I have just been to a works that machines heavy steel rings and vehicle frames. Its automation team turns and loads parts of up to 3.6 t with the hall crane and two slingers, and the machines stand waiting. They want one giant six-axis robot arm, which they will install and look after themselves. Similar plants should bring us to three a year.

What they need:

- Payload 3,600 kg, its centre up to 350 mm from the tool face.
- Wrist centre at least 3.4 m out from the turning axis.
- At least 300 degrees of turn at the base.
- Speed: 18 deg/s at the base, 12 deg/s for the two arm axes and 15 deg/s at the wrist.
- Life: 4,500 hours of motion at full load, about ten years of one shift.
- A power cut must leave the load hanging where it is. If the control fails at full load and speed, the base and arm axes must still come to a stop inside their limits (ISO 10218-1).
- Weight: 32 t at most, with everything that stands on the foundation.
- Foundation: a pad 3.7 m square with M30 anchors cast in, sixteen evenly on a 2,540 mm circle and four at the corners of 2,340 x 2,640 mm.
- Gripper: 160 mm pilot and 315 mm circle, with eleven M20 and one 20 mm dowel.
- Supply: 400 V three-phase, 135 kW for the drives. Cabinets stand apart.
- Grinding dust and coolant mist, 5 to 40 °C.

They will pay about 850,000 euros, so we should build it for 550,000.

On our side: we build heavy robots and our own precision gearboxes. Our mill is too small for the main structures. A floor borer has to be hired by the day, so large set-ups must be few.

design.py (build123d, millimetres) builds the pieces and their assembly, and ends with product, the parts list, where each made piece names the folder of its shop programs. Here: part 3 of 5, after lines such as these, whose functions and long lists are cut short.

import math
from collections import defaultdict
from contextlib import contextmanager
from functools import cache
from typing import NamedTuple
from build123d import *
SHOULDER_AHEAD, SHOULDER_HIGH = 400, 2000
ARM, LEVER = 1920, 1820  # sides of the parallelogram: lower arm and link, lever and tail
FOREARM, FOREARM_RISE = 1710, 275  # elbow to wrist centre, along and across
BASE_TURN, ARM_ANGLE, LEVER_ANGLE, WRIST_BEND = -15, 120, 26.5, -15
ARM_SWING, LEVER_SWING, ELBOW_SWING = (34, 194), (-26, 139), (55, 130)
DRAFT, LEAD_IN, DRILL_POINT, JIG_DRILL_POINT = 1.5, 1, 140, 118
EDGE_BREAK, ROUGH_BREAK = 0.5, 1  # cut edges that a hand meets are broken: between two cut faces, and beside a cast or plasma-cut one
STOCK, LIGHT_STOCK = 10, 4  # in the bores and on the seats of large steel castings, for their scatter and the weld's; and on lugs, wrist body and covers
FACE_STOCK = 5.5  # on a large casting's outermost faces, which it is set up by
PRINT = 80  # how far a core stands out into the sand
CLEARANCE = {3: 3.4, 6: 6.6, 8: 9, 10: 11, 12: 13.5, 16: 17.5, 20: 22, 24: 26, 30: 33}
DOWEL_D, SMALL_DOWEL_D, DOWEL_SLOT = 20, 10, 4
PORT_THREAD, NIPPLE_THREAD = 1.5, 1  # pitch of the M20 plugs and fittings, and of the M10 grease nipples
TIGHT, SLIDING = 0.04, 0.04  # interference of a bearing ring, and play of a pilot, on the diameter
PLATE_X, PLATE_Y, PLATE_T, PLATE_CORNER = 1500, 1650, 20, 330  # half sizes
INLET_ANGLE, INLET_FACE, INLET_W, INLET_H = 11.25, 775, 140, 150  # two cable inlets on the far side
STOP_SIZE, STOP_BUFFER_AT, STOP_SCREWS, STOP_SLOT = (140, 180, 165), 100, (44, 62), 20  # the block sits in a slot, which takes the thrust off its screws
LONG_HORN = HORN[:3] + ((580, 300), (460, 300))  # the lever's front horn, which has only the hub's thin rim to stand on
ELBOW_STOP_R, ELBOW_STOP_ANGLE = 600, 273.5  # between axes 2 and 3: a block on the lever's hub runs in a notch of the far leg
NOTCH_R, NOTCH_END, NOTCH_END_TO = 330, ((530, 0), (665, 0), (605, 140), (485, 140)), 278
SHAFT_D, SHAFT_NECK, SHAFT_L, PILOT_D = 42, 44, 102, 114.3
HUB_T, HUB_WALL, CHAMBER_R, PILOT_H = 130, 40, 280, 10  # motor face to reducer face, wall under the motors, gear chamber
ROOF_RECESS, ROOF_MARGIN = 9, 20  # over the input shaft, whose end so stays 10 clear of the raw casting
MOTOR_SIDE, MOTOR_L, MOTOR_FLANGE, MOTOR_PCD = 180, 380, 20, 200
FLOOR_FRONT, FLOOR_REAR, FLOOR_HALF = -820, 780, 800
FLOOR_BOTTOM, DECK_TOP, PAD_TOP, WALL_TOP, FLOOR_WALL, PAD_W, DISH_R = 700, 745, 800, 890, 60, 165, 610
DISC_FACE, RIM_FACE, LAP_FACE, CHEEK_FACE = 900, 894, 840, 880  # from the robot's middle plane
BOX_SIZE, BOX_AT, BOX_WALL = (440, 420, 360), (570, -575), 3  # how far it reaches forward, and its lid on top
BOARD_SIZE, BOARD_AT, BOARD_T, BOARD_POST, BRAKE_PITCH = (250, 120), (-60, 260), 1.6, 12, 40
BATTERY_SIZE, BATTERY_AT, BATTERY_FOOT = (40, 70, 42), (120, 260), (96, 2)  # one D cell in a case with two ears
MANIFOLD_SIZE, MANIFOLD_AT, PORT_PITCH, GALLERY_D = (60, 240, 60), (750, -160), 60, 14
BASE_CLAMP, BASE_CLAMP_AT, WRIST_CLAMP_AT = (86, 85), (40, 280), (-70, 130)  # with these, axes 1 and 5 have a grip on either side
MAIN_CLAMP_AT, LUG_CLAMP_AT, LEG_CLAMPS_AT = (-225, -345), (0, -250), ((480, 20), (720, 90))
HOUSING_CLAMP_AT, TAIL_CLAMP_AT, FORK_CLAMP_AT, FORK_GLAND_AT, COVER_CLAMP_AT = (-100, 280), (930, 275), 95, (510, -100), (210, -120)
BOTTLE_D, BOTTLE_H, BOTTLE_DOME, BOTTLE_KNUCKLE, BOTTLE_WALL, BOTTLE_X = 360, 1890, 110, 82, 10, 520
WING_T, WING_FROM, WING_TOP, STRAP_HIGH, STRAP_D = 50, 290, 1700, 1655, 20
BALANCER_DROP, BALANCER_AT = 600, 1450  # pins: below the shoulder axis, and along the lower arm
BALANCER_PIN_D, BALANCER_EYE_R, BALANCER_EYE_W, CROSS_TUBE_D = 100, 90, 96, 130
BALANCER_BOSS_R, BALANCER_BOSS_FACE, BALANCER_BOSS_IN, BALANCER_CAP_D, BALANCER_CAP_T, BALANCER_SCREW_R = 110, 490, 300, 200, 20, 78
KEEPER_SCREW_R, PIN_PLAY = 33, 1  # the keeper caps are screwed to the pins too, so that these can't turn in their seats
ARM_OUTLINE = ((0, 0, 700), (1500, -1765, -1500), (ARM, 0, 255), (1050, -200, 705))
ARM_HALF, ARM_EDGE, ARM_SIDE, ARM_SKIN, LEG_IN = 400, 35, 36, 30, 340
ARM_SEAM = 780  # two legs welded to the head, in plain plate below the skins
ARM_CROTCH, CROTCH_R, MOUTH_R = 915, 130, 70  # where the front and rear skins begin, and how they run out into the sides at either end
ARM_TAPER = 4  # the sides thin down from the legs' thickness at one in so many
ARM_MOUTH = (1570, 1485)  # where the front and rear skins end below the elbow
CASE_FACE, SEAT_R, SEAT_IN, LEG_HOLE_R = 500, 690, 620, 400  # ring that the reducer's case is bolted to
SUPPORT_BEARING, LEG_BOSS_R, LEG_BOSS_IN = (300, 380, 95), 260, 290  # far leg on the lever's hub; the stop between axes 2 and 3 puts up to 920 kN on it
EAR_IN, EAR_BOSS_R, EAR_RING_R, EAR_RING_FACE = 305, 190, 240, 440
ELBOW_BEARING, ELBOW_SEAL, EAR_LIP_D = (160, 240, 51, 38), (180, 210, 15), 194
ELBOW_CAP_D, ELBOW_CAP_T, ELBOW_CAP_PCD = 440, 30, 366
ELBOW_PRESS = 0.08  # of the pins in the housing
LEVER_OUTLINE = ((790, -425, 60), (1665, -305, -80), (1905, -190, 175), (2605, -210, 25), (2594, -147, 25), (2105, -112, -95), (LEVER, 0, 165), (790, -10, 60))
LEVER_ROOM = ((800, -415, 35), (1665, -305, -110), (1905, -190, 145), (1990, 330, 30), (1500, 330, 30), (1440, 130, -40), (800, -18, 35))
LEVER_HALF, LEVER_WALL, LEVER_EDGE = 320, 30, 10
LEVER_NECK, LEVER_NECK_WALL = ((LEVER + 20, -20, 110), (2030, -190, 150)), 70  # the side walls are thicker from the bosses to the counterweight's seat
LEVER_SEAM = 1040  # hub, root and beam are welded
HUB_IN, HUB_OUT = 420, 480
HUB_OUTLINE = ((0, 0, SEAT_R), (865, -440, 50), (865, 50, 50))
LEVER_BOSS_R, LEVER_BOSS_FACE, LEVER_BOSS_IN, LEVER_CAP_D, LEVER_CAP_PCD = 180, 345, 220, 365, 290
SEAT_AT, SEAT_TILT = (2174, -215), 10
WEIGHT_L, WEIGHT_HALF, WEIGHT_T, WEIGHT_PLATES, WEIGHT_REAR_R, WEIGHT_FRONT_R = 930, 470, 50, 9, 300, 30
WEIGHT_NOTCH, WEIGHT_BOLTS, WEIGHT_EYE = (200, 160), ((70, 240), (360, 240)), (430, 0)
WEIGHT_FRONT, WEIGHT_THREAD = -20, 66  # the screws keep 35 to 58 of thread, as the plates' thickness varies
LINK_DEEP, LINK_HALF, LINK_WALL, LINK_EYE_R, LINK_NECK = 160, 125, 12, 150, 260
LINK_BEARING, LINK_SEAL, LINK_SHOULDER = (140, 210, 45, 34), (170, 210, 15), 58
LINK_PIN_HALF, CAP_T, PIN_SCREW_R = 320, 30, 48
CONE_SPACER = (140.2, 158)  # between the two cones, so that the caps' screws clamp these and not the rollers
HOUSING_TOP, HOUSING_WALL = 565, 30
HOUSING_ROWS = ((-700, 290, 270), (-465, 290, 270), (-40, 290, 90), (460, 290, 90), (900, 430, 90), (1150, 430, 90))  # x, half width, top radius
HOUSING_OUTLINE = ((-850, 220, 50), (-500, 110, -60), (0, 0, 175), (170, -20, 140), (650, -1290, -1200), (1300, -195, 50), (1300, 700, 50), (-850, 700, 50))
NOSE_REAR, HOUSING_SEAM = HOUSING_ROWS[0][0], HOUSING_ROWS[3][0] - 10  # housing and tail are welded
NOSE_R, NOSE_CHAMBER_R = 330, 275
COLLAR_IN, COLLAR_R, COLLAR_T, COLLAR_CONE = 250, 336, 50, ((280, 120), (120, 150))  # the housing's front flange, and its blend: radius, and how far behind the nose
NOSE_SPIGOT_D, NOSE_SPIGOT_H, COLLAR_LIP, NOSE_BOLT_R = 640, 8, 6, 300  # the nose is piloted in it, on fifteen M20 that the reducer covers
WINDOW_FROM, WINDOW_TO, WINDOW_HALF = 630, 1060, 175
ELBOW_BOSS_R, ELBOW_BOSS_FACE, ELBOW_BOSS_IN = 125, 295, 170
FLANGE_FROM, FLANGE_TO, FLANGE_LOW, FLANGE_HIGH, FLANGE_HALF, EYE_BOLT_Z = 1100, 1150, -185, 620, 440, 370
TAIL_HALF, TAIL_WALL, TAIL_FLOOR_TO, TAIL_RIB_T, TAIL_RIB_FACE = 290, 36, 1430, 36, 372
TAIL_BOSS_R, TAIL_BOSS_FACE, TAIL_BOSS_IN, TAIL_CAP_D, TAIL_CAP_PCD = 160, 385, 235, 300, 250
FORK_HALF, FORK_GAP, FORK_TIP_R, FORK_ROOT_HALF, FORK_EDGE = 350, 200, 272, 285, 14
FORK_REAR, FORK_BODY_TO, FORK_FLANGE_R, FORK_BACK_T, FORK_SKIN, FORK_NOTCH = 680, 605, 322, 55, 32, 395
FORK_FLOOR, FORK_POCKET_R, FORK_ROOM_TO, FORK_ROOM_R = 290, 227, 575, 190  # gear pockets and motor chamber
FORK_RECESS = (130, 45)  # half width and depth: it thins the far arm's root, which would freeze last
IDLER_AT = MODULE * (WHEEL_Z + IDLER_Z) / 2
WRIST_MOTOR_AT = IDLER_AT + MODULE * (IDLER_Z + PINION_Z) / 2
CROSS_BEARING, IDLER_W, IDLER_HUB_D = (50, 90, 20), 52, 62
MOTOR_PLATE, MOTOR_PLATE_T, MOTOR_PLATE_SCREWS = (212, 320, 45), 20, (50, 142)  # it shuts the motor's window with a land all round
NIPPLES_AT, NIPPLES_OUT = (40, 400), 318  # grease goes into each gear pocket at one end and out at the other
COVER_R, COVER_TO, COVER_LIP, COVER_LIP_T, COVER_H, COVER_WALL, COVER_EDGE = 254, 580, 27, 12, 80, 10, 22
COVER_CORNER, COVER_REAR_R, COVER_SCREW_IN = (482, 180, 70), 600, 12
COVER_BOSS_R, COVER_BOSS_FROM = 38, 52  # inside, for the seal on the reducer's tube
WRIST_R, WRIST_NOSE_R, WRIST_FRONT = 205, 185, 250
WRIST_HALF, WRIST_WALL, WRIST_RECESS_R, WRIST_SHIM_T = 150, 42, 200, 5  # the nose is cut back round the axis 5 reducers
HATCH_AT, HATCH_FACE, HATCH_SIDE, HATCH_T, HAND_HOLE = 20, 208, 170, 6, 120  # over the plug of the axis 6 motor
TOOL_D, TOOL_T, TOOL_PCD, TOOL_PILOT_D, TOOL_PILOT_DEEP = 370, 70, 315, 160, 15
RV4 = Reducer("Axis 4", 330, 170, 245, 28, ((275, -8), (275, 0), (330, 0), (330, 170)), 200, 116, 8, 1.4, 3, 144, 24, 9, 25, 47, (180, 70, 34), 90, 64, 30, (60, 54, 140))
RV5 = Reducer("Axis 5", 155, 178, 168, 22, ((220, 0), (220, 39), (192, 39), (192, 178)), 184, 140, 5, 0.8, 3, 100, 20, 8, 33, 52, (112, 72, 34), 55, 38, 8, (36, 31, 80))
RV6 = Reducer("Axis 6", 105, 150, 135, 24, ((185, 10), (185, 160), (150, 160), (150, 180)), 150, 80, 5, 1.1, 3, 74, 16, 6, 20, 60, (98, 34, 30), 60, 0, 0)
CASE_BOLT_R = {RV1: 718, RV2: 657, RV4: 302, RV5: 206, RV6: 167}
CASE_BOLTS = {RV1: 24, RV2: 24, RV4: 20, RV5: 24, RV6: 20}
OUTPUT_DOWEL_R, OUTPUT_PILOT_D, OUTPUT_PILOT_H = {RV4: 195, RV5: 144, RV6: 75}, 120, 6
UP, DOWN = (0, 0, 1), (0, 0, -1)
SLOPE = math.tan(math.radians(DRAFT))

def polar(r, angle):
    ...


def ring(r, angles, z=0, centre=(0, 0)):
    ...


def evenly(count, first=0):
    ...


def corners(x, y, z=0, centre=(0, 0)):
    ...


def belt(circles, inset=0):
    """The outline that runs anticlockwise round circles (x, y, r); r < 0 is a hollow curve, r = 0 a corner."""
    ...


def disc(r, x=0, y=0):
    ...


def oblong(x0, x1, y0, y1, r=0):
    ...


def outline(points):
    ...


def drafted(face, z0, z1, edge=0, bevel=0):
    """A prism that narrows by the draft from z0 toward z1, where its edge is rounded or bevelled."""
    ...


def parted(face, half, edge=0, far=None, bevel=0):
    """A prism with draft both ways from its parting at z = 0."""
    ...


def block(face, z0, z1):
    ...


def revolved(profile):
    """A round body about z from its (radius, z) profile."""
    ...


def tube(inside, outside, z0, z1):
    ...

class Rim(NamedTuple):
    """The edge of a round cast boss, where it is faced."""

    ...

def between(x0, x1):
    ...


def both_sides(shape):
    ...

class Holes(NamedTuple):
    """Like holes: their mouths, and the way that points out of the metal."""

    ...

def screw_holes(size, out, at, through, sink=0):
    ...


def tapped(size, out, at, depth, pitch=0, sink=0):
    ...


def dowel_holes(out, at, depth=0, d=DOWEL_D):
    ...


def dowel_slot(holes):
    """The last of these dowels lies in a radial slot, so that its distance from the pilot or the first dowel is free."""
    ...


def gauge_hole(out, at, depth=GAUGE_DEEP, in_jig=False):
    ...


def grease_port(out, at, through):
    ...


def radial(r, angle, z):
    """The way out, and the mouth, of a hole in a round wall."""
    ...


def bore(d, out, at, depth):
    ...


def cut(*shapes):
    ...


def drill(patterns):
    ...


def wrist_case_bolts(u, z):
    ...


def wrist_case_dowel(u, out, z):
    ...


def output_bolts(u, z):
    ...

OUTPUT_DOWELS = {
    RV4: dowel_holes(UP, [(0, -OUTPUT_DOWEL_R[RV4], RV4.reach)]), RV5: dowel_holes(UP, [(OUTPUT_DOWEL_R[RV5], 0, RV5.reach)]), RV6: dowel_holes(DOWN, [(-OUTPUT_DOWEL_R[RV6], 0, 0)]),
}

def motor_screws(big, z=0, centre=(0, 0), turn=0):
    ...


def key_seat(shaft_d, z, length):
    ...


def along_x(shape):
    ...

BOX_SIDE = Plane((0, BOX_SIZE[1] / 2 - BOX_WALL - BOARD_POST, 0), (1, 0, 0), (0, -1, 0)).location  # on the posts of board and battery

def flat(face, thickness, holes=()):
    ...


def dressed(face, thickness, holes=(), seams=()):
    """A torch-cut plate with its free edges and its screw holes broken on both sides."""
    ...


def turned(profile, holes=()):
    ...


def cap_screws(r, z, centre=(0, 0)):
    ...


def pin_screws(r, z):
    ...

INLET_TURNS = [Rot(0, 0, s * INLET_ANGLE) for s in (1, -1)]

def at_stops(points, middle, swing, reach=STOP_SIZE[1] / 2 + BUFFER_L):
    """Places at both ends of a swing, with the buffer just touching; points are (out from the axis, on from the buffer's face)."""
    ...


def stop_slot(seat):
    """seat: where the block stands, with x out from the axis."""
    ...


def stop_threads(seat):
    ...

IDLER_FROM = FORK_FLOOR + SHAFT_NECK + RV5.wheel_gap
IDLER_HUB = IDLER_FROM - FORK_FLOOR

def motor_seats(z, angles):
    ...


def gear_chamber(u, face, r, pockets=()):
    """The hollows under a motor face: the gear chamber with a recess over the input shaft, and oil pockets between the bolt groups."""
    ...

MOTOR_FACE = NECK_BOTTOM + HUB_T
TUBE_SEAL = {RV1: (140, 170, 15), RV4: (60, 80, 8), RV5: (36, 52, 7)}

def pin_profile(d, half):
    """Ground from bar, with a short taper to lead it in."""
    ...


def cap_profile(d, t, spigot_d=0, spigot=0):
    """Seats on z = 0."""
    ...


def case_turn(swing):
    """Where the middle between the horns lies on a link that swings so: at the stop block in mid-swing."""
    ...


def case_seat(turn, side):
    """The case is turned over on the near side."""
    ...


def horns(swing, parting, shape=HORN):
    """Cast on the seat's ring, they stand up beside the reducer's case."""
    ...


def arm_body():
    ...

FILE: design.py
def leg():
    return arm_body() & block(oblong(-800, ARM_SEAM, -800, 800), LEG_IN, ARM_HALF)


NEAR_LEG_HOLES = case_seat(case_turn(ARM_SWING), 1)
LEG_CLAMPS = tapped(12, DOWN, [(x, y, LEG_IN) for x, y in LEG_CLAMPS_AT], 23)


def near_leg_casting(stock=0):
    with BuildPart() as plate:
        add(leg())
        add(drafted(disc(SEAT_R - 1), LEG_IN, CASE_FACE + stock))
        add(horns(ARM_SWING, LEG_IN))
        cut(drafted(disc(SEAT_IN), CASE_FACE + STOCK, ARM_HALF, bevel=9), drafted(disc(LEG_HOLE_R), ARM_HALF, LEG_IN))
    return plate.part


def make_near_leg():
    with BuildPart() as plate:
        add(near_leg_casting())
        drill([*NEAR_LEG_HOLES, LEG_CLAMPS])
    return plate.part


LEG_BOSS_FACE = ARM_HALF + 6
SUPPORT_FROM, LEG_SHOULDER_R = LEG_BOSS_FACE - SUPPORT_BEARING[2], SUPPORT_BEARING[1] / 2 - STOCK - 2
FAR_LEG_HOLES = [bore(SUPPORT_BEARING[1] - TIGHT, DOWN, [(0, 0, -LEG_BOSS_FACE)], SUPPORT_BEARING[2])]


NOTCH_ANGLE = ELBOW_STOP_ANGLE - sum(ELBOW_SWING) / 2


def far_leg_casting(stock=0):
    lean = SLOPE * (ARM_HALF - LEG_IN)
    first, second = at_stops([(900, lean), (NOTCH_R - 80, lean)], NOTCH_ANGLE, ELBOW_SWING)
    with BuildPart() as plate:
        add(leg().mirror(Plane.XY))
        add([drafted(disc(LEG_BOSS_R), -LEG_IN, z) for z in (-LEG_BOSS_FACE - stock, -LEG_BOSS_IN)])
        cut([drafted(disc(LEG_SHOULDER_R + SLOPE * abs(z + LEG_IN)), z, -LEG_IN) for z in (-LEG_BOSS_FACE - STOCK, -LEG_BOSS_IN)])
        cut([drafted(disc(130, x, y), -ARM_HALF, -LEG_IN) for x, y, _ in ring(465, (60, 300))])
        cut(drafted((outline([*second, polar(1200, NOTCH_ANGLE), *first]) - disc(NOTCH_R)).faces().sort_by(SortBy.AREA)[-1], -ARM_HALF, -LEG_IN))
        add([drafted(outline(points), -LEG_IN, -NOTCH_END_TO) for points in at_stops(NOTCH_END, NOTCH_ANGLE, ELBOW_SWING)])
    return plate.part


def make_far_leg():
    with BuildPart() as plate:
        add(far_leg_casting())
        drill(FAR_LEG_HOLES)
    return plate.part


ELBOW_SEAL_FROM = EAR_IN + 10
ELBOW_SEAT_FROM = ELBOW_SEAL_FROM + ELBOW_SEAL[2] + 3
ELBOW_BEARING_BACK = ELBOW_SEAT_FROM + 2 * ELBOW_BEARING[2]
ELBOW_CAP_SCREWS = ring(ELBOW_CAP_PCD / 2, evenly(12))
ARM_HEAD_SIDE = [
    bore(ELBOW_BEARING[1] + SLIDING, UP, [(ARM, 0, EAR_RING_FACE)], EAR_RING_FACE - ELBOW_SEAT_FROM),
    bore(ELBOW_SEAL[1], UP, [(ARM, 0, ELBOW_SEAT_FROM)], ELBOW_SEAT_FROM - ELBOW_SEAL_FROM),
    bore(EAR_LIP_D, UP, [(ARM, 0, ELBOW_SEAL_FROM)], ELBOW_SEAL_FROM - EAR_IN + 1),
    bore(BALANCER_PIN_D, UP, [(BALANCER_AT, 0, BALANCER_BOSS_FACE)], BALANCER_BOSS_FACE - BALANCER_BOSS_IN + 1),
    tapped(16, UP, [(ARM + x, y, EAR_RING_FACE) for x, y, _ in ELBOW_CAP_SCREWS], 30),
    tapped(12, UP, cap_screws(BALANCER_SCREW_R, BALANCER_BOSS_FACE, (BALANCER_AT, 0)), 26),
]
ARM_HEAD_HOLES = ARM_HEAD_SIDE + [h.mirrored() for h in ARM_HEAD_SIDE]
EAR_RING_FOOT, BALANCER_BOSS_FOOT = (EAR_RING_R + 3, EAR_IN + 20), (BALANCER_BOSS_R + 2, ARM_HALF - 5)  # radius and z where their draft starts
ARM_HEAD_RIMS = [Rim((x, 0, face), r - SLOPE * (face - z)) for x, face, (r, z) in ((ARM, EAR_RING_FACE, EAR_RING_FOOT), (BALANCER_AT, BALANCER_BOSS_FACE, BALANCER_BOSS_FOOT))]
ARM_HEAD_RIMS += [rim.mirrored() for rim in ARM_HEAD_RIMS]

def arm_head_casting(stock=0):
    with BuildPart() as head:
        add(arm_body() & between(ARM_SEAM, ARM + 300))
        add(both_sides(drafted(disc(EAR_RING_FOOT[0], ARM), EAR_RING_FOOT[1], EAR_RING_FACE + stock)))
        add(both_sides(drafted(disc(BALANCER_BOSS_FOOT[0], BALANCER_AT), BALANCER_BOSS_FOOT[1], BALANCER_BOSS_FACE + min(stock, FACE_STOCK))))
    return head.part


def arm_head_core():
    inside, r = ARM_HALF - ARM_SIDE, MOUTH_R + 15
    mouth = belt([(ARM_MOUTH[1] + r, -340, r), (ARM + 330 - r, -340, r), (ARM + 330 - r, 430, r), (ARM_MOUTH[0] + r, 430, r)])
    crotch = oblong(0, ARM_CROTCH, -LEG_IN, LEG_IN, CROTCH_R)
    taper = outline([(0, LEG_IN), (ARM_CROTCH, LEG_IN), (ARM_CROTCH + ARM_TAPER * (ARM_HALF - LEG_IN), ARM_HALF), (0, ARM_HALF)])
    crotch, taper = (Plane.XZ * block(face, -620, 500) for face in (crotch, taper))
    with BuildPart() as core:
        add((parted(belt(ARM_OUTLINE, ARM_SKIN), inside, 20) - both_sides(taper) + crotch) & between(ARM_SEAM - PRINT, ARM))
        add(parted(mouth, inside, MOUTH_R))
        cut(both_sides(drafted(disc(EAR_BOSS_R + 25, ARM), inside, EAR_IN, bevel=6)), both_sides(drafted(disc(BALANCER_BOSS_R - 15, BALANCER_AT), inside, BALANCER_BOSS_IN, bevel=6)))
        add(Pos(ARM, 0, 0) * tube(0, EAR_LIP_D - 2 * STOCK, -EAR_RING_FACE, EAR_RING_FACE))
        add(both_sides(Pos(ARM, 0, 0) * tube(0, ELBOW_BEARING[1] - 2 * STOCK, ELBOW_SEAT_FROM + STOCK, EAR_RING_FACE + PRINT)))
        add(Pos(BALANCER_AT, 0, 0) * tube(0, BALANCER_PIN_D - 2 * STOCK, -BALANCER_BOSS_FACE - PRINT, BALANCER_BOSS_FACE + PRINT))
    return core.part


def cored(casting, core, holes, *faces):
    """A casting less its core, with faces milled and holes made."""
    with BuildPart() as piece:
        add(casting)
        cut(core, *faces)
        drill(holes)
    return piece.part


def make_arm_head():
    return cored(arm_head_casting(), arm_head_core(), ARM_HEAD_HOLES, [rim.chamfer() for rim in ARM_HEAD_RIMS])


ELBOW_PIN_IN = ELBOW_BOSS_IN + 5
ELBOW_PIN = [(0, ELBOW_PIN_IN), (ELBOW_BEARING[0] / 2 - 2, ELBOW_PIN_IN), ((ELBOW_BEARING[0] + ELBOW_PRESS) / 2, ELBOW_PIN_IN + 6), ((ELBOW_BEARING[0] + ELBOW_PRESS) / 2, ELBOW_BOSS_FACE), (ELBOW_SEAL[0] / 2, ELBOW_BOSS_FACE),
             (ELBOW_SEAL[0] / 2, ELBOW_SEAT_FROM - 5), (ELBOW_SEAL[0] / 2 - 3, ELBOW_SEAT_FROM), ((ELBOW_BEARING[0] + TIGHT) / 2, ELBOW_SEAT_FROM),
             ((ELBOW_BEARING[0] + TIGHT) / 2, ELBOW_BEARING_BACK - 2), (ELBOW_BEARING[0] / 2 - 2, ELBOW_BEARING_BACK), (0, ELBOW_BEARING_BACK)]
ELBOW_PIN_HOLES = [tapped(20, UP, [(0, 0, ELBOW_BEARING_BACK)], 36)]  # to draw it out by
SHIM_RING = (ELBOW_BEARING[1] - 24, ELBOW_BEARING[1] - 1, EAR_RING_FACE - ELBOW_BEARING_BACK)  # its width is ground at assembly, for the preload
ELBOW_CAP = cap_profile(ELBOW_CAP_D, ELBOW_CAP_T)
ELBOW_CAP_HOLES = [screw_holes(16, UP, [(x, y, ELBOW_CAP_T) for x, y, _ in ELBOW_CAP_SCREWS], ELBOW_CAP_T, 17).broken()]
ELBOW_GREASE = grease_port(UP, [(0, 0, ELBOW_CAP_T)], ELBOW_CAP_T)


def make_elbow_pin():
    return turned(ELBOW_PIN, ELBOW_PIN_HOLES)


def make_shim_ring():
    return flat(disc(SHIM_RING[1] / 2) - disc(SHIM_RING[0] / 2), SHIM_RING[2])


def make_elbow_cap():
    return turned(ELBOW_CAP, ELBOW_CAP_HOLES + ELBOW_GREASE)


# ================================================================ lever, counterweight and link
LEVER_HUB_HOLES = case_seat(case_turn(LEVER_SWING), -1)
ELBOW_STOP = Rot(0, 0, ELBOW_STOP_ANGLE) * Pos(ELBOW_STOP_R, 0, -HUB_IN - STOP_SLOT)
STUB_END, STUB_SHOULDER_R = SUPPORT_FROM - LEAD_IN, SUPPORT_BEARING[0] / 2 + 15


def lever_hub_casting(stock=0):
    rear, front = horns(LEVER_SWING, HUB_IN)[0], horns(LEVER_SWING, HUB_IN, LONG_HORN)[1]
    with BuildPart() as hub:
        add(drafted(belt(HUB_OUTLINE), -HUB_IN, -HUB_OUT, 10))
        add(drafted(disc(SEAT_R - 1), -HUB_IN, -CASE_FACE - stock))
        add(drafted(disc(STUB_SHOULDER_R), -HUB_IN, -LEG_BOSS_FACE + stock))
        add(drafted(disc(SUPPORT_BEARING[0] / 2 + STOCK + 2), -HUB_IN, -STUB_END + min(stock, FACE_STOCK)))
        add([horn.mirror(Plane.XY) for horn in (rear, front)])
        cut(drafted(disc(SEAT_IN), -CASE_FACE - STOCK, -HUB_OUT + 10, bevel=6))
        add(Rot(0, 0, ELBOW_STOP_ANGLE) * drafted(oblong(ELBOW_STOP_R - 67, SEAT_IN + 20, -100, 100, 12), -HUB_OUT + 10, -CASE_FACE + LIGHT_STOCK))  # for the stop's screws
        cut([drafted(disc(r, x, y), -HUB_OUT + 10, -HUB_IN) for r, (x, y, _) in [(100, (0, 0, 0))] + [(130, p) for p in ring(420, evenly(6, ELBOW_STOP_ANGLE - 240)[:4])]], drafted(disc(102), -STUB_END + STOCK, -HUB_IN))
    return hub.part


def make_lever_hub():
    r = (SUPPORT_BEARING[0] + TIGHT) / 2
    stub = revolved([(r, -LEG_BOSS_FACE), (r + 30, -LEG_BOSS_FACE), (r + 30, -STUB_END), (r - LEAD_IN, -STUB_END), (r, -STUB_END - LEAD_IN)])
    return cored(lever_hub_casting(), stub, [*LEVER_HUB_HOLES, stop_threads(ELBOW_STOP)], stop_slot(ELBOW_STOP))


def lever_root_casting():
    return parted(belt(LEVER_OUTLINE), LEVER_HALF, LEVER_EDGE, HUB_IN) & between(0, LEVER_SEAM)


@cache
def lever_room():
    return parted(belt(LEVER_ROOM), LEVER_HALF - LEVER_WALL, 15)


def lever_root_core():
    with BuildPart() as core:
        add(lever_room() & between(0, LEVER_SEAM + 2 * PRINT))
        add(drafted(belt(LEVER_ROOM), 0, LEVER_WALL - HUB_IN, 15) & between(0, LEVER_SEAM - LEVER_WALL))
    return core.part


def make_lever_root():
    return cored(lever_root_casting(), lever_root_core(), [])


SEAT = Pos(*SEAT_AT) * Rot(0, 0, SEAT_TILT) * Rot(-90, 0, 0)  # the counterweight's seat: x along it, z up from it
SEAT_UP = tuple(Plane(SEAT).z_dir)
WEIGHT_BOLTS_AT = [(x, s * y) for x, y in WEIGHT_BOLTS for s in (1, -1)]
SLEEVE_D = LINK_SEAL[0]


def pivot_holes(face, inside, pcd):
    side = [bore(SLEEVE_D, UP, [(LEVER, 0, face)], face - inside + 1), tapped(16, UP, cap_screws(pcd / 2, face, (LEVER, 0)), 30)]
    return side + [h.mirrored() for h in side]


LEVER_BEAM_HOLES = pivot_holes(LEVER_BOSS_FACE, LEVER_BOSS_IN, LEVER_CAP_PCD)
LEVER_SEAT_HOLES = [tapped(24, SEAT_UP, [tuple((SEAT * Pos(x, y)).position) for x, y in WEIGHT_BOLTS_AT], WEIGHT_THREAD)]
SEAT_FROM = -40


def lever_beam_casting(stock=0):
    with BuildPart() as beam:
        add(parted(belt(LEVER_OUTLINE), LEVER_HALF, LEVER_EDGE) & between(LEVER_SEAM, 3000))
        add(parted(disc(LEVER_BOSS_R + 5, LEVER), LEVER_BOSS_FACE + stock))
    return beam.part


def pivot_core(room, inside, face, boss_r, wall_from):
    with BuildPart() as core:
        add(room)
        cut(both_sides(drafted(disc(boss_r - 30, LEVER), wall_from, inside, bevel=6)))
        add(Pos(LEVER, 0, 0) * tube(0, SLEEVE_D - 2 * STOCK, -face - PRINT, face + PRINT))
    return core.part


def lever_beam_core():
    inside = LEVER_HALF - LEVER_WALL
    neck = both_sides(drafted(belt(LEVER_NECK), inside, LEVER_HALF - LEVER_NECK_WALL, bevel=30))
    return pivot_core((lever_room() & between(LEVER_SEAM - PRINT, 3000)) - neck, LEVER_BOSS_IN, LEVER_BOSS_FACE, LEVER_BOSS_R, inside)


def weight_seat_core():
    """Forms the counterweight's seat flat, without draft."""
    return SEAT * block(oblong(SEAT_FROM, 600, -LEVER_HALF - PRINT, LEVER_HALF + PRINT), 0, PRINT)


def make_lever_beam():
    return cored(lever_beam_casting(), lever_beam_core(), LEVER_BEAM_HOLES + LEVER_SEAT_HOLES, weight_seat_core())


WEIGHT_HOLES = [screw_holes(24, UP, [(x, y, WEIGHT_T) for x, y in WEIGHT_BOLTS_AT], WEIGHT_T).broken(), tapped(24, UP, [(*WEIGHT_EYE, WEIGHT_T)], WEIGHT_T + 6)]


def weight_outline():
    """Notched in front for the link."""
    x0, x1, y, f, r, (deep, half) = WEIGHT_FRONT, WEIGHT_FRONT + WEIGHT_L, WEIGHT_HALF, WEIGHT_FRONT_R, WEIGHT_REAR_R, WEIGHT_NOTCH
    lower = [(x0 + deep - f, f - half, -f), (x0 + f, -half - f, f), (x0 + f, f - y, f), (x1 - r, r - y, r)]
    return belt(lower + [(x, -y, r) for x, y, r in lower[::-1]])


def make_weight_plate():
    """Each plate has a thread to lift it by."""
    return dressed(weight_outline(), WEIGHT_T, WEIGHT_HOLES)


LINK_BEARING_BACK = LINK_SHOULDER + LINK_BEARING[2]
LINK_EYE_SIDE = [bore(LINK_BEARING[1] - TIGHT, UP, [(0, 0, LINK_HALF)], LINK_HALF - LINK_SHOULDER)]
LINK_EYE_HOLES = LINK_EYE_SIDE + [h.mirrored() for h in LINK_EYE_SIDE]
LINK_GREASE = grease_port(*radial(LINK_EYE_R, 270, 0), LINK_EYE_R - LINK_BEARING[1] / 2 + 13)  # between the bearings


def link_eye_casting():
    h = LINK_DEEP / 2 + 2
    neck = math.sqrt((LINK_EYE_R + 60) ** 2 - (h + 60) ** 2) + 1
    with BuildPart() as eye:
        add(parted(belt([(0, 0, LINK_EYE_R), (neck, -h - 60, -60), (LINK_NECK, -h, 0), (LINK_NECK, h, 0), (neck, h + 60, -60)]), LINK_HALF) & between(-200, LINK_NECK - 8))
    return eye.part


def link_eye_core():
    with BuildPart() as core:
        add(tube(0, LINK_BEARING[1] - 26, -LINK_HALF, LINK_HALF))
        add(both_sides(tube(0, LINK_BEARING[1] - 2 * STOCK, LINK_SHOULDER + STOCK, LINK_HALF + PRINT)))
    return core.part


def make_link_eye():
    return cored(link_eye_casting(), link_eye_core(), LINK_EYE_HOLES + LINK_GREASE)


LINK_BEAM_FROM, LINK_BEAM_W, LINK_BEAM_R = LINK_NECK - 8, 2 * LINK_HALF - 10, 18


def make_link_beam():
    with BuildPart() as beam:
        with BuildSketch(Plane.YZ.offset(LINK_BEAM_FROM)):
            RectangleRounded(LINK_DEEP, LINK_BEAM_W, LINK_BEAM_R)
            RectangleRounded(LINK_DEEP - 2 * LINK_WALL, LINK_BEAM_W - 2 * LINK_WALL, LINK_BEAM_R - LINK_WALL, mode=Mode.SUBTRACT)
        extrude(amount=ARM - 2 * LINK_BEAM_FROM)
    return beam.part


LINK_PIN_END = tapped(12, UP, pin_screws(PIN_SCREW_R, LINK_PIN_HALF - PIN_PLAY / 2), 26)
LINK_PIN, LINK_PIN_HOLES = pin_profile(LINK_BEARING[0], LINK_PIN_HALF - PIN_PLAY / 2), [LINK_PIN_END, LINK_PIN_END.mirrored()]


def make_link_pin():
    return turned(LINK_PIN, LINK_PIN_HOLES)


def make_cone_spacer():
    """Its length sets the link bearings' preload. It is ground to suit its eye, with 0.04 added for what the screws squeeze it."""
    inside, outside = (d / 2 for d in CONE_SPACER)
    return turned([(inside, -LINK_SHOULDER), (outside, -LINK_SHOULDER), (outside, LINK_SHOULDER), (inside, LINK_SHOULDER)])


# The sleeves are ground at assembly to fill the room between cones and caps.
SLEEVE = [(LINK_BEARING[0] / 2, LINK_BEARING_BACK), (SLEEVE_D / 2 - 2, LINK_BEARING_BACK), (SLEEVE_D / 2 - 0.02, LINK_BEARING_BACK + 5), (SLEEVE_D / 2 - 0.02, LINK_PIN_HALF), (LINK_BEARING[0] / 2, LINK_PIN_HALF)]
LEVER_CAP = cap_profile(LEVER_CAP_D, CAP_T, SLEEVE_D, LEVER_BOSS_FACE - LINK_PIN_HALF)
TAIL_CAP = cap_profile(TAIL_CAP_D, CAP_T, SLEEVE_D, TAIL_BOSS_FACE - LINK_PIN_HALF)
LEVER_CAP_HOLES = [screw_holes(16, UP, cap_screws(LEVER_CAP_PCD / 2, CAP_T), CAP_T, 17).broken(), screw_holes(12, UP, pin_screws(PIN_SCREW_R, CAP_T), CAP_T + LEVER_BOSS_FACE - LINK_PIN_HALF, 13).broken()]
TAIL_CAP_HOLES = [screw_holes(16, UP, cap_screws(TAIL_CAP_PCD / 2, CAP_T), CAP_T, 17).broken()]
TAIL_KEEPER_HOLES = TAIL_CAP_HOLES + [screw_holes(12, UP, pin_screws(PIN_SCREW_R, CAP_T), CAP_T + TAIL_BOSS_FACE - LINK_PIN_HALF, 13 + TAIL_BOSS_FACE - LEVER_BOSS_FACE).broken()]  # the far cap holds the pin


def make_pin_sleeve():
    return turned(SLEEVE)


def make_lever_cap():
    return turned(LEVER_CAP, LEVER_CAP_HOLES)


def make_tail_cap():
    return turned(TAIL_CAP, TAIL_CAP_HOLES)


def make_tail_keeper_cap():
    return turned(TAIL_CAP, TAIL_KEEPER_HOLES)


# ================================================================ elbow housing, tail and nose
def housing_section(x, half, r, inset):
    """Flat sides, rounded top edges and a low ridge at the parting."""
    half, r, top = half - inset, r - inset, HOUSING_TOP - inset
    y = top - r - 1 - SLOPE * (half - r)
    return Plane(origin=(x, 0, 0), x_dir=(0, 0, -1), z_dir=(1, 0, 0)) * belt([(-half, -400, 0), (half, -400, 0), (half - r, y, r), (0, top, 0), (r - half, y, r)]).outer_wire()


@cache
def housing_body(inset=0):
    """Round at the nose, square at the elbow and flared toward the tail; with an inset, the room inside."""
    rows = [(HOUSING_ROWS[0][0] - PRINT, *HOUSING_ROWS[0][1:]), *HOUSING_ROWS[1:]]
    return Solid.make_loft([housing_section(*row, inset) for row in rows], ruled=True) & parted(belt(HOUSING_OUTLINE, inset), 450)


HOUSING_SIDE = [bore(ELBOW_BEARING[0], UP, [(0, 0, ELBOW_BOSS_FACE)], ELBOW_BOSS_FACE - ELBOW_BOSS_IN + 1)]
HOUSING_HOLES = HOUSING_SIDE + [h.mirrored() for h in HOUSING_SIDE]
ROLL_MOTOR, NOSE_PARTING = 270, ROOF_RECESS + 1 - HUB_WALL
NOSE_SEAT = Pos(NOSE_REAR, FOREARM_RISE, 0) * Rot(0, 90, 0)
NOSE_BOLT_ANGLES = [a for a in evenly(CASE_BOLTS[RV4]) if a % 180 and abs(a - ROLL_MOTOR) > 20]  # between the case's screws, but for the dowels and the motor's way
COLLAR_PILOT = bore(NOSE_SPIGOT_D, (-1, 0, 0), [(NOSE_REAR - COLLAR_LIP, FOREARM_RISE, 0)], COLLAR_LIP)
COLLAR_THREADS = tapped(20, (-1, 0, 0), [tuple((NOSE_SEAT * Pos(p)).position) for p in ring(NOSE_BOLT_R, NOSE_BOLT_ANGLES)], 36)
COLLAR_DOWEL = dowel_holes((-1, 0, 0), [tuple((NOSE_SEAT * Pos(NOSE_BOLT_R, 0)).position)], d=SMALL_DOWEL_D)
HOUSING_CLAMP, TAIL_CLAMP = (tapped(12, DOWN, [(*at, -HOUSING_ROWS[k][1])], HOUSING_WALL + 4) for at, k in ((HOUSING_CLAMP_AT, 2), (TAIL_CLAMP_AT, 4)))  # through the far wall


def elbow_housing_casting(stock=0):
    outer = min(stock, FACE_STOCK)
    with BuildPart() as housing:
        add(housing_body() & between(NOSE_REAR, HOUSING_SEAM))
        add(parted(disc(ELBOW_BOSS_R + 8), ELBOW_BOSS_FACE + stock))
        add(NOSE_SEAT * revolved([(0, -COLLAR_LIP - outer), (COLLAR_R, -COLLAR_LIP - outer), (COLLAR_R, COLLAR_T), *COLLAR_CONE, (0, COLLAR_CONE[-1][1])]))
    return housing.part


def elbow_housing_core():
    with BuildPart() as core:
        add(housing_body(HOUSING_WALL) & between(NOSE_REAR - PRINT, HOUSING_SEAM + PRINT))
        cut(both_sides(drafted(disc(ELBOW_BOSS_R), ELBOW_BOSS_FACE, ELBOW_BOSS_IN, bevel=6)))
        add(parted(oblong(NOSE_REAR - PRINT, -160, -140, 180), MOTOR_SIDE / 2 + 35))  # the way for the axis 4 motor
        add(NOSE_SEAT * tube(0, 2 * COLLAR_IN, -PRINT, STOCK))  # so that the nose seats on the collar alone
        add(tube(0, ELBOW_BEARING[0] - 2 * STOCK, -ELBOW_BOSS_FACE - PRINT, ELBOW_BOSS_FACE + PRINT))
    return core.part


def make_elbow_housing():
    return cored(elbow_housing_casting(), elbow_housing_core(), HOUSING_HOLES + [HOUSING_CLAMP, COLLAR_PILOT, COLLAR_THREADS, COLLAR_DOWEL])


TAIL_HOLES = pivot_holes(TAIL_BOSS_FACE, TAIL_BOSS_IN, TAIL_CAP_PCD)
TAIL_BOSS_FOOT_R = TAIL_BOSS_R + 8  # at the parting
TAIL_RIMS = [Rim((LEVER, 0, s * TAIL_BOSS_FACE), TAIL_BOSS_FOOT_R - SLOPE * TAIL_BOSS_FACE, (0, 0, s)) for s in (1, -1)]
EYE_SEAT = FLANGE_HIGH - 12
TAIL_EYES = [tapped(24, (0, 1, 0), [((FLANGE_FROM + FLANGE_TO) / 2, EYE_SEAT + 3, s * EYE_BOLT_Z) for s in (1, -1)], 45, sink=3)]


def tail_casting(stock=0):
    with BuildPart() as tail:
        add(housing_body() & between(HOUSING_SEAM, FLANGE_FROM + 10))
        add(parted(oblong(FLANGE_FROM - 10, FLANGE_TO + 10, FLANGE_LOW - 10, FLANGE_HIGH), FLANGE_HALF))
        add(parted(belt([(FLANGE_TO - 20, FLANGE_LOW - 5, 0), (1680, FLANGE_LOW + 75, 80), (LEVER, 0, TAIL_BOSS_R - 2), (FLANGE_TO - 20, FLANGE_HIGH - 4, 0)]), TAIL_HALF))
        add(both_sides(drafted(oblong(FLANGE_TO - 20, LEVER, -TAIL_RIB_T / 2, TAIL_RIB_T / 2), TAIL_HALF - 5, TAIL_RIB_FACE)))
        add(parted(disc(TAIL_BOSS_FOOT_R, LEVER), TAIL_BOSS_FACE + stock))
    return tail.part


def tail_core():
    inside, floor = TAIL_HALF - TAIL_WALL, FLANGE_LOW + HOUSING_WALL
    fork = outline([(FLANGE_FROM - 40, floor + 20), (FLANGE_TO + 20, floor), (TAIL_FLOOR_TO, floor), (TAIL_FLOOR_TO, floor - 110), (LEVER + 250, floor - 110), (LEVER + 250, 380), (1640, 380), (1590, 255), (FLANGE_TO + 20, 550), (FLANGE_FROM - 40, 480)])
    with BuildPart() as room:
        add([housing_body(HOUSING_WALL) & between(HOUSING_SEAM - PRINT, FLANGE_FROM), parted(oblong(WINDOW_FROM, WINDOW_TO, -260, 0), WINDOW_HALF), parted(fork, inside)])
    return pivot_core(room.part, TAIL_BOSS_IN, TAIL_BOSS_FACE, TAIL_BOSS_R + 20, inside)


def make_tail():
    return cored(tail_casting(), tail_core(), TAIL_HOLES + TAIL_EYES + [TAIL_CLAMP], [rim.chamfer() for rim in TAIL_RIMS])


NOSE_GREASE = grease_port(*radial(NOSE_R, ROLL_MOTOR, -80), NOSE_R - NOSE_CHAMBER_R + STOCK + 2)  # onto the pinion
NOSE_BOLTS = screw_holes(20, DOWN, ring(NOSE_BOLT_R, NOSE_BOLT_ANGLES, -HUB_T), HUB_T, 22)
NOSE_REAR_DOWEL = dowel_holes(UP, [(NOSE_BOLT_R, 0, 0)], d=SMALL_DOWEL_D)
NOSE_DOWEL = wrist_case_dowel(RV4, DOWN, -HUB_T)
NOSE_HOLES = [
    bore(2 * NOSE_CHAMBER_R + SLIDING / 2, DOWN, [(0, 0, -HUB_T)], PILOT_H + 2),
    bore(RV4.tube[0] + 4, UP, [(0, 0, 0)], HUB_WALL + 1),
    bore(TUBE_SEAL[RV4][1], UP, [(0, 0, 0)], TUBE_SEAL[RV4][2]),
    *motor_seats(0, [ROLL_MOTOR]),
    tapped(16, DOWN, wrist_case_bolts(RV4, -HUB_T), 34),
    NOSE_DOWEL, NOSE_BOLTS, NOSE_REAR_DOWEL,
]


def nose_casting(stock=0):
    """The gear case of axis 4, its motor face at z = 0."""
    with BuildPart() as nose:
        add([drafted(disc(NOSE_R + 1), NOSE_PARTING, z) for z in (stock, -HUB_T - stock)])
        cut(*gear_chamber(RV4, 0, NOSE_CHAMBER_R))
    return nose.part


def make_nose():
    r = NOSE_SPIGOT_D / 2 - SLIDING
    with BuildPart() as nose:
        add(nose_casting())
        cut(revolved([(r, -NOSE_SPIGOT_H), (COLLAR_R, -NOSE_SPIGOT_H), (COLLAR_R, 0), (r - LEAD_IN, 0), (r, -LEAD_IN)]), dowel_slot(NOSE_REAR_DOWEL))
        drill(NOSE_HOLES + NOSE_GREASE)
    return nose.part


# ================================================================ wrist
def side_outline(inset):
    """Of the side covers, and inside them of the gear pockets."""
    x, y, r = COVER_CORNER
    return belt([(0, 0, COVER_R), (x, -y, r), (COVER_TO - COVER_REAR_R, 0, COVER_REAR_R), (x, y, r)], inset)


FORK_CORNER_R, FORK_PARTING = 70, 8  # at the parting the fork stands out so far beyond its sides' outline


def on_fork(x, z, side=1):
    """The way out, and the mouth, of a hole in the fork's top (1) or underside (-1)."""
    taper = (FORK_ROOT_HALF - FORK_TIP_R) / (FORK_BODY_TO + FORK_PARTING - FORK_CORNER_R)
    y = FORK_TIP_R + FORK_PARTING + taper * x - SLOPE * abs(z) + 0.2
    return tuple(Vector(-taper, side, math.copysign(SLOPE, z)).normalized()), [(x, side * y, z)]


COVER_SCREWS = [polar(COVER_R - COVER_SCREW_IN, a) for a in (108, 156, 204, 252)] + [p[:2] for p in ring(COVER_REAR_R - COVER_SCREW_IN, (8, -8), 0, (COVER_TO - COVER_REAR_R, 0))]
COVER_SCREWS += [(x, s * (COVER_R - COVER_SCREW_IN + x * (sum(COVER_CORNER[1:]) - COVER_R) / COVER_CORNER[0])) for x in (120, 300, 480) for s in (1, -1)]
FORK_BACK = FORK_REAR - FORK_BACK_T
FORK_BOLTS = screw_holes(24, (-1, 0, 0), [(FORK_BACK, y, z) for y, z, _ in output_bolts(RV4, 0)], FORK_BACK_T, 9)
FORK_PILOT = bore(OUTPUT_PILOT_D, (1, 0, 0), [(FORK_REAR, 0, 0)], FORK_BACK_T + 1)
FORK_CASE_DOWEL = wrist_case_dowel(RV5, UP, FORK_FLOOR)
FORK_DOWEL = dowel_holes((1, 0, 0), [(FORK_REAR, OUTPUT_DOWEL_R[RV4], 0)])._replace(in_jig=True)
FORK_CLAMP_T = 22  # the thread is cut from the rear, through a wider hole
FORK_CLAMP = tapped(12, (1, 0, 0), [(FORK_BACK + FORK_CLAMP_T, FORK_CLAMP_AT, 0)], FORK_CLAMP_T + 4)
FORK_CLAMP_WAY = Holes("drilled", (1, 0, 0), [(FORK_REAR, FORK_CLAMP_AT, 0)], CLEARANCE[24], FORK_BACK_T - FORK_CLAMP_T)
FORK_GLAND = [tapped(25, *on_fork(*FORK_GLAND_AT), 11, PORT_THREAD), Holes("drilled", *on_fork(*FORK_GLAND_AT), 20, 52)]
FORK_GREASE = [grease_port(*on_fork(x, s * NIPPLES_OUT), 70) for s in (1, -1) for x in NIPPLES_AT]
FORK_JIG_HOLES = [*FORK_GLAND, *[h for port in FORK_GREASE for h in port], gauge_hole(*on_fork(0, -FORK_GAP - 35, -1), in_jig=True)]
FORK_SIDE = [
    bore(2 * RV5.case[2][0] + 0.1, UP, [(0, 0, FORK_FLOOR)], FORK_FLOOR - FORK_GAP + 1),
    bore(CROSS_BEARING[1] - 12, UP, [(IDLER_AT, 0, FORK_FLOOR)], FORK_FLOOR - FORK_GAP + 1),
    bore(CROSS_BEARING[1] - TIGHT, UP, [(IDLER_AT, 0, FORK_FLOOR)], CROSS_BEARING[2]),
    tapped(12, UP, wrist_case_bolts(RV5, FORK_FLOOR), 23), FORK_CASE_DOWEL,
    tapped(8, UP, [(x, y, FORK_HALF) for x, y in COVER_SCREWS], 18),
]
FORK_HOLES = FORK_SIDE + [h.mirrored() for h in FORK_SIDE] + [
    tapped(12, UP, corners(*MOTOR_PLATE_SCREWS, FORK_FLOOR, (WRIST_MOTOR_AT, 0)), 23),
    FORK_PILOT, FORK_BOLTS, FORK_DOWEL, FORK_CLAMP_WAY, FORK_CLAMP,
    gauge_hole(DOWN, [(FORK_REAR - 40, 0, -FORK_FLANGE_R)]),
]


def fork_casting(stock=0):
    r = FORK_CORNER_R
    x, y = FORK_BODY_TO + FORK_PARTING - r, FORK_ROOT_HALF + FORK_PARTING - r
    with BuildPart() as fork:
        add(parted(belt([(0, 0, FORK_TIP_R + FORK_PARTING), (x, -y, r), (x, y, r)]), FORK_HALF - 6, FORK_EDGE))
        add(both_sides(drafted(side_outline(-2), FORK_HALF - 8, FORK_HALF + stock)))
        add(along_x(revolved([(0, FORK_BODY_TO - 80), (FORK_ROOT_HALF - 10, FORK_BODY_TO - 80), (FORK_FLANGE_R, FORK_BODY_TO - 15), (FORK_FLANGE_R, FORK_REAR - 25), (FORK_FLANGE_R - 10, FORK_REAR + FACE_STOCK), (0, FORK_REAR + FACE_STOCK)])))
        cut(both_sides(drafted(side_outline(COVER_R - FORK_POCKET_R - 1), FORK_HALF + STOCK, FORK_FLOOR + STOCK)))
    return fork.part


def fork_core():
    """The gap for the wrist body, the motor's chamber behind it, the reducers' seats and pilot, the motor's window in the near arm and a recess in the far one."""
    inside, window = FORK_ROOT_HALF - FORK_SKIN - 8, MOTOR_SIDE / 2 + 4
    with BuildPart() as core:
        with BuildSketch(Plane.XZ):
            add(belt([(-FORK_TIP_R - PRINT, -FORK_GAP, 0), (FORK_NOTCH - FORK_GAP, 0, FORK_GAP), (-FORK_TIP_R - PRINT, FORK_GAP, 0)]))
        extrude(amount=FORK_ROOT_HALF + PRINT, both=True)
        add([block(oblong(0, FORK_ROOM_TO, -inside, inside, 30), -FORK_GAP, FORK_GAP), along_x(tube(0, 2 * FORK_ROOM_R, FORK_NOTCH, FORK_BACK))])
        add([tube(0, 2 * (RV5.case[2][0] - STOCK), -FORK_HALF, FORK_HALF), along_x(tube(0, OUTPUT_PILOT_D - 2 * STOCK, FORK_BACK, FORK_REAR + PRINT))])
        add(block(oblong(WRIST_MOTOR_AT - window, WRIST_MOTOR_AT + window, -window - 10, window + 28, 15), 0, FORK_HALF))
        add(block(oblong(WRIST_MOTOR_AT - window + 20, FORK_ROOM_TO, -FORK_RECESS[0], FORK_RECESS[0], 30), -FORK_GAP - FORK_RECESS[1], 0))
    return core.part

def make_fork():
    floors = both_sides(block(side_outline(COVER_R - FORK_POCKET_R + 2), FORK_FLOOR, FORK_HALF))
    return cored(fork_casting(), fork_core(), FORK_HOLES + FORK_JIG_HOLES, floors, between(FORK_REAR, FORK_REAR + 50))


CROSS_HALF = IDLER_FROM + IDLER_W + 0.5  # the end washers seat on the shaft, and put no load on its bearings
CROSS_KEY_AT = FORK_FLOOR + (IDLER_HUB + IDLER_W) / 2
CROSS_SHAFT, CROSS_KEY_L = pin_profile(CROSS_BEARING[0], CROSS_HALF), 80
CROSS_ENDS = [tapped(12, (0, 0, s), [(0, 0, s * CROSS_HALF)], 28) for s in (1, -1)]


def make_cross_shaft():
    with BuildPart() as shaft:
        add(turned(CROSS_SHAFT))
        cut([key_seat(CROSS_BEARING[0], s * CROSS_KEY_AT, CROSS_KEY_L) for s in (1, -1)])
        drill(CROSS_ENDS)
    return shaft.part


MOTOR_PLATE_BOLTS = screw_holes(12, UP, corners(*MOTOR_PLATE_SCREWS, MOTOR_PLATE_T), MOTOR_PLATE_T)
MOTOR_PLATE_HOLES = [bore(PILOT_D, DOWN, [(0, 0, 0)], MOTOR_PLATE_T + 1), tapped(12, DOWN, motor_screws(False), MOTOR_PLATE_T + 4), MOTOR_PLATE_BOLTS]


def make_motor_plate():
    return flat(oblong(-MOTOR_PLATE[0] / 2, MOTOR_PLATE[0] / 2, -MOTOR_PLATE[1] / 2, MOTOR_PLATE[1] / 2, MOTOR_PLATE[2]), MOTOR_PLATE_T, MOTOR_PLATE_HOLES)


COVER_BOLTS = screw_holes(8, UP, [(x, y, COVER_LIP_T) for x, y in COVER_SCREWS], COVER_LIP_T, 2)
COVER_SEAL = bore(TUBE_SEAL[RV5][1], DOWN, [(0, 0, COVER_BOSS_FROM)], TUBE_SEAL[RV5][2])
COVER_CLAMP = tapped(12, UP, [(*COVER_CLAMP_AT, COVER_H)], 21)
NEAR_COVER_HOLES = [COVER_BOLTS, COVER_SEAL, Holes("drilled", DOWN, COVER_SEAL.at, RV5.tube[0] + 2, 18)]
FAR_COVER_HOLES = [COVER_BOLTS, COVER_SEAL, Holes("drilled", UP, [(0, 0, COVER_H)], RV5.tube[0] + 2, COVER_H - COVER_BOSS_FROM).broken(), COVER_CLAMP]  # the axis 6 cable comes in here


def side_cover_casting():
    with BuildPart() as cover:
        add(drafted(side_outline(0), -LIGHT_STOCK, COVER_LIP_T, 3))
        add(drafted(side_outline(COVER_LIP), 0, COVER_H, COVER_EDGE))
    return cover.part


def side_cover_core():
    room = side_outline(COVER_LIP + COVER_WALL)
    with BuildPart() as core:
        add([drafted(room, -LIGHT_STOCK, COVER_H - COVER_WALL + 2, COVER_EDGE - COVER_WALL), drafted(room, -LIGHT_STOCK, -PRINT / 2)])
        cut(drafted(disc(COVER_BOSS_R), COVER_H, COVER_BOSS_FROM), drafted(disc(16, *COVER_CLAMP_AT), COVER_H, COVER_H - COVER_CLAMP.drill_depth - 8))
    return core.part


def side_cover(holes):
    return cored(side_cover_casting(), side_cover_core(), holes, block(side_outline(-10), -LIGHT_STOCK, 0))


def make_near_cover():
    return side_cover(NEAR_COVER_HOLES)


def make_far_cover():
    return side_cover(FAR_COVER_HOLES)


def wrist_shim_outline():
    with BuildSketch() as sketch:
        Circle(RV5.case[0][0])
        Circle(RV5.case[2][0] + 1, mode=Mode.SUBTRACT)
        with Locations(*wrist_case_bolts(RV5, 0)):
            Circle(CLEARANCE[12] / 2, mode=Mode.SUBTRACT)
        with Locations((-CASE_BOLT_R[RV5], 0)):
            Circle(SMALL_DOWEL_D / 2 + 1, mode=Mode.SUBTRACT)
    return sketch.sketch.face()


def make_wrist_shim():
    """Under each axis 5 case. It is ground to the gap that is measured with both carriers bolted to the wrist body, so that the main bearings take no thrust."""
    return flat(wrist_shim_outline(), WRIST_SHIM_T)


HATCH = Plane((HATCH_AT, HATCH_FACE, 0), (1, 0, 0), (0, 1, 0)).location
HATCH_SCREWS = screw_holes(8, UP, corners(HATCH_SIDE / 2 - 12, HATCH_SIDE / 2 - 12, HATCH_T), HATCH_T)
WRIST_DOWEL = dowel_holes(UP, [(OUTPUT_DOWEL_R[RV5], 0, WRIST_HALF)])
WRIST_CASE_DOWEL = dowel_holes((-1, 0, 0), [(-WRIST_FRONT, 0, CASE_BOLT_R[RV6])], d=SMALL_DOWEL_D)
WRIST_SIDE = [bore(OUTPUT_PILOT_D, UP, [(0, 0, WRIST_HALF)], WRIST_WALL + 1), tapped(20, UP, output_bolts(RV5, WRIST_HALF), WRIST_WALL + 5), WRIST_DOWEL]
WRIST_HUBS = WRIST_SIDE + [h.mirrored() for h in WRIST_SIDE]
WRIST_CLAMP = tapped(12, DOWN, [(*WRIST_CLAMP_AT, -WRIST_HALF)], WRIST_WALL + 4)  # through the far wall
WRIST_NOSE = [bore(2 * RV6.case[2][0] + 0.1, (-1, 0, 0), [(-WRIST_FRONT, 0, 0)], 24), tapped(12, (-1, 0, 0), [(-WRIST_FRONT, y, z) for y, z, _ in wrist_case_bolts(RV6, 0)], 26), WRIST_CASE_DOWEL]
WRIST_JIG_HOLES = [tapped(8, (0, 1, 0), [(HATCH_AT + x, HATCH_FACE, z) for x, z, _ in HATCH_SCREWS.at], 17), gauge_hole(*radial(WRIST_R - 3, 270, 25 - WRIST_HALF), in_jig=True)]


def wrist_body_casting(stock=0):
    pad = HATCH_SIDE / 2 + 4
    with BuildPart() as body:
        add(parted(disc(WRIST_R), WRIST_HALF - 8, 6))
        add(along_x(revolved([(0, -WRIST_FRONT - LIGHT_STOCK), (WRIST_NOSE_R, -WRIST_FRONT - LIGHT_STOCK), (WRIST_NOSE_R, -60), (0, -60)])))
        add(parted(oblong(HATCH_AT - pad, HATCH_AT + pad, WRIST_R / 2, HATCH_FACE + LIGHT_STOCK + 1), pad))
        cut(both_sides(drafted(disc(WRIST_RECESS_R), WRIST_NOSE_R + 2, WRIST_HALF - 8)))
        add(parted(disc(RV5.carrier_r + 8), WRIST_HALF + stock))
    return body.part


def wrist_body_core():
    inside, nose, hand = WRIST_HALF - WRIST_WALL, RV6.case[2][0] - LIGHT_STOCK, HAND_HOLE / 2
    with BuildPart() as core:
        add(parted(disc(WRIST_R - 22), inside, bevel=9))
        add(along_x(tube(0, 2 * nose, -WRIST_FRONT - PRINT, 28 - WRIST_FRONT)))
        add(along_x(block(disc(nose) & oblong(-inside, inside, -nose - 1, nose + 1), -WRIST_FRONT, -60)))
        add(tube(0, OUTPUT_PILOT_D - 2 * LIGHT_STOCK, -WRIST_HALF - PRINT, WRIST_HALF + PRINT))
        add(HATCH * block(oblong(-hand, hand, -hand, hand, 20), -HATCH_FACE / 2, PRINT))
    return core.part


def make_wrist_body():
    faces = between(-WRIST_FRONT - 50, -WRIST_FRONT), HATCH * block(oblong(-HATCH_SIDE, HATCH_SIDE, -HATCH_SIDE, HATCH_SIDE), 0, 20)
    with BuildPart() as body:
        add(cored(wrist_body_casting(), wrist_body_core(), WRIST_HUBS + WRIST_NOSE + WRIST_JIG_HOLES + [WRIST_CLAMP], *faces))
        chamfer(body.faces().filter_by(Plane.XZ).sort_by(Axis.Y)[-1].outer_wire().edges(), ROUGH_BREAK)
    return body.part


def make_wrist_hatch():
    return flat(oblong(-HATCH_SIDE / 2, HATCH_SIDE / 2, -HATCH_SIDE / 2, HATCH_SIDE / 2, 12), HATCH_T, [HATCH_SCREWS])


TOOL_FLANGE = [(0, OUTPUT_PILOT_H + 2), (OUTPUT_PILOT_D / 2, OUTPUT_PILOT_H + 2), (OUTPUT_PILOT_D / 2, LEAD_IN), (OUTPUT_PILOT_D / 2 + LEAD_IN, 0), (TOOL_D / 2 - 2, 0), (TOOL_D / 2, 2), (TOOL_D / 2, TOOL_T - 2), (TOOL_D / 2 - 2, TOOL_T), (0, TOOL_T)]
TOOL_BOLTS = screw_holes(20, UP, output_bolts(RV6, TOOL_T), TOOL_T, 30).broken()
TOOL_GAUGE = gauge_hole(*radial(TOOL_D / 2, 0, 15), in_jig=True)
TOOL_FLANGE_HOLES = [bore(TOOL_PILOT_D, UP, [(0, 0, TOOL_T)], TOOL_PILOT_DEEP), TOOL_BOLTS, tapped(20, UP, ring(TOOL_PCD / 2, evenly(12)[1:], TOOL_T), 36).broken(), dowel_holes(UP, ring(TOOL_PCD / 2, [0], TOOL_T)).broken()]


def make_tool_flange():
    return turned(TOOL_FLANGE, TOOL_FLANGE_HOLES + [OUTPUT_DOWELS[RV6], TOOL_GAUGE])


FLIP, TURN_ROUND = Rot(180, 0, 0), Rot(0, 180, 0)
HERE = Location()
BASE = Rot(0, 0, BASE_TURN)
SHOULDER = Pos(-SHOULDER_AHEAD, 0, SHOULDER_HIGH) * Rot(90, 0, 0)
LOWER_ARM = SHOULDER * Rot(0, 0, ARM_ANGLE)
REAR_LEVER = SHOULDER * Rot(0, 0, LEVER_ANGLE)
ELBOW = LOWER_ARM * Pos(ARM, 0, 0) * Rot(0, 0, LEVER_ANGLE - ARM_ANGLE)
LINK = REAR_LEVER * Pos(LEVER, 0, 0) * Rot(0, 0, ARM_ANGLE - LEVER_ANGLE)
WRIST = ELBOW * Pos(-FOREARM, FOREARM_RISE, 0)
HAND = WRIST * Rot(0, 0, WRIST_BEND)
TURRET_DRIVE = Pos(0, 0, MOTOR_FACE)
SHOULDER_DRIVES = {"near": SHOULDER * Pos(0, 0, DISC_FACE), "far": SHOULDER * TURN_ROUND * Pos(0, 0, DISC_FACE)}
ROLL_DRIVE = ELBOW * NOSE_SEAT
BEND_MOTOR = WRIST * Pos(WRIST_MOTOR_AT, 0, FORK_FLOOR) * FLIP
FLANGE_REDUCER = HAND * Pos(-WRIST_FRONT - RV6.case[1][1], 0, 0) * Rot(0, 90, 0)
FLANGE_MOTOR = FLANGE_REDUCER * Pos(0, 0, RV6.case[-1][1])
BALANCER_FOOT, BALANCER_HEAD = SHOULDER * Pos(0, -BALANCER_DROP, 0), LOWER_ARM * Pos(BALANCER_AT, 0, 0)
SHELVES = {s: Pos(BOTTLE_X, s * (FLOOR_HALF + WING_T), FLOOR_BOTTOM) * Rot(0, 0, 90 - 90 * s) for s in (-1, 1)}
JUNCTION_BOX, MANIFOLD = Pos(*BOX_AT, WALL_TOP), Pos(*MANIFOLD_AT, WALL_TOP)
INLETS = [BASE * turn * Pos(0, INLET_FACE, PLATE_T) * Rot(90, 0, 0) * TURN_ROUND for turn in INLET_TURNS]
BOARD, BATTERY = (JUNCTION_BOX * BOX_SIDE * Pos(at) for at in (BOARD_AT, BATTERY_AT))
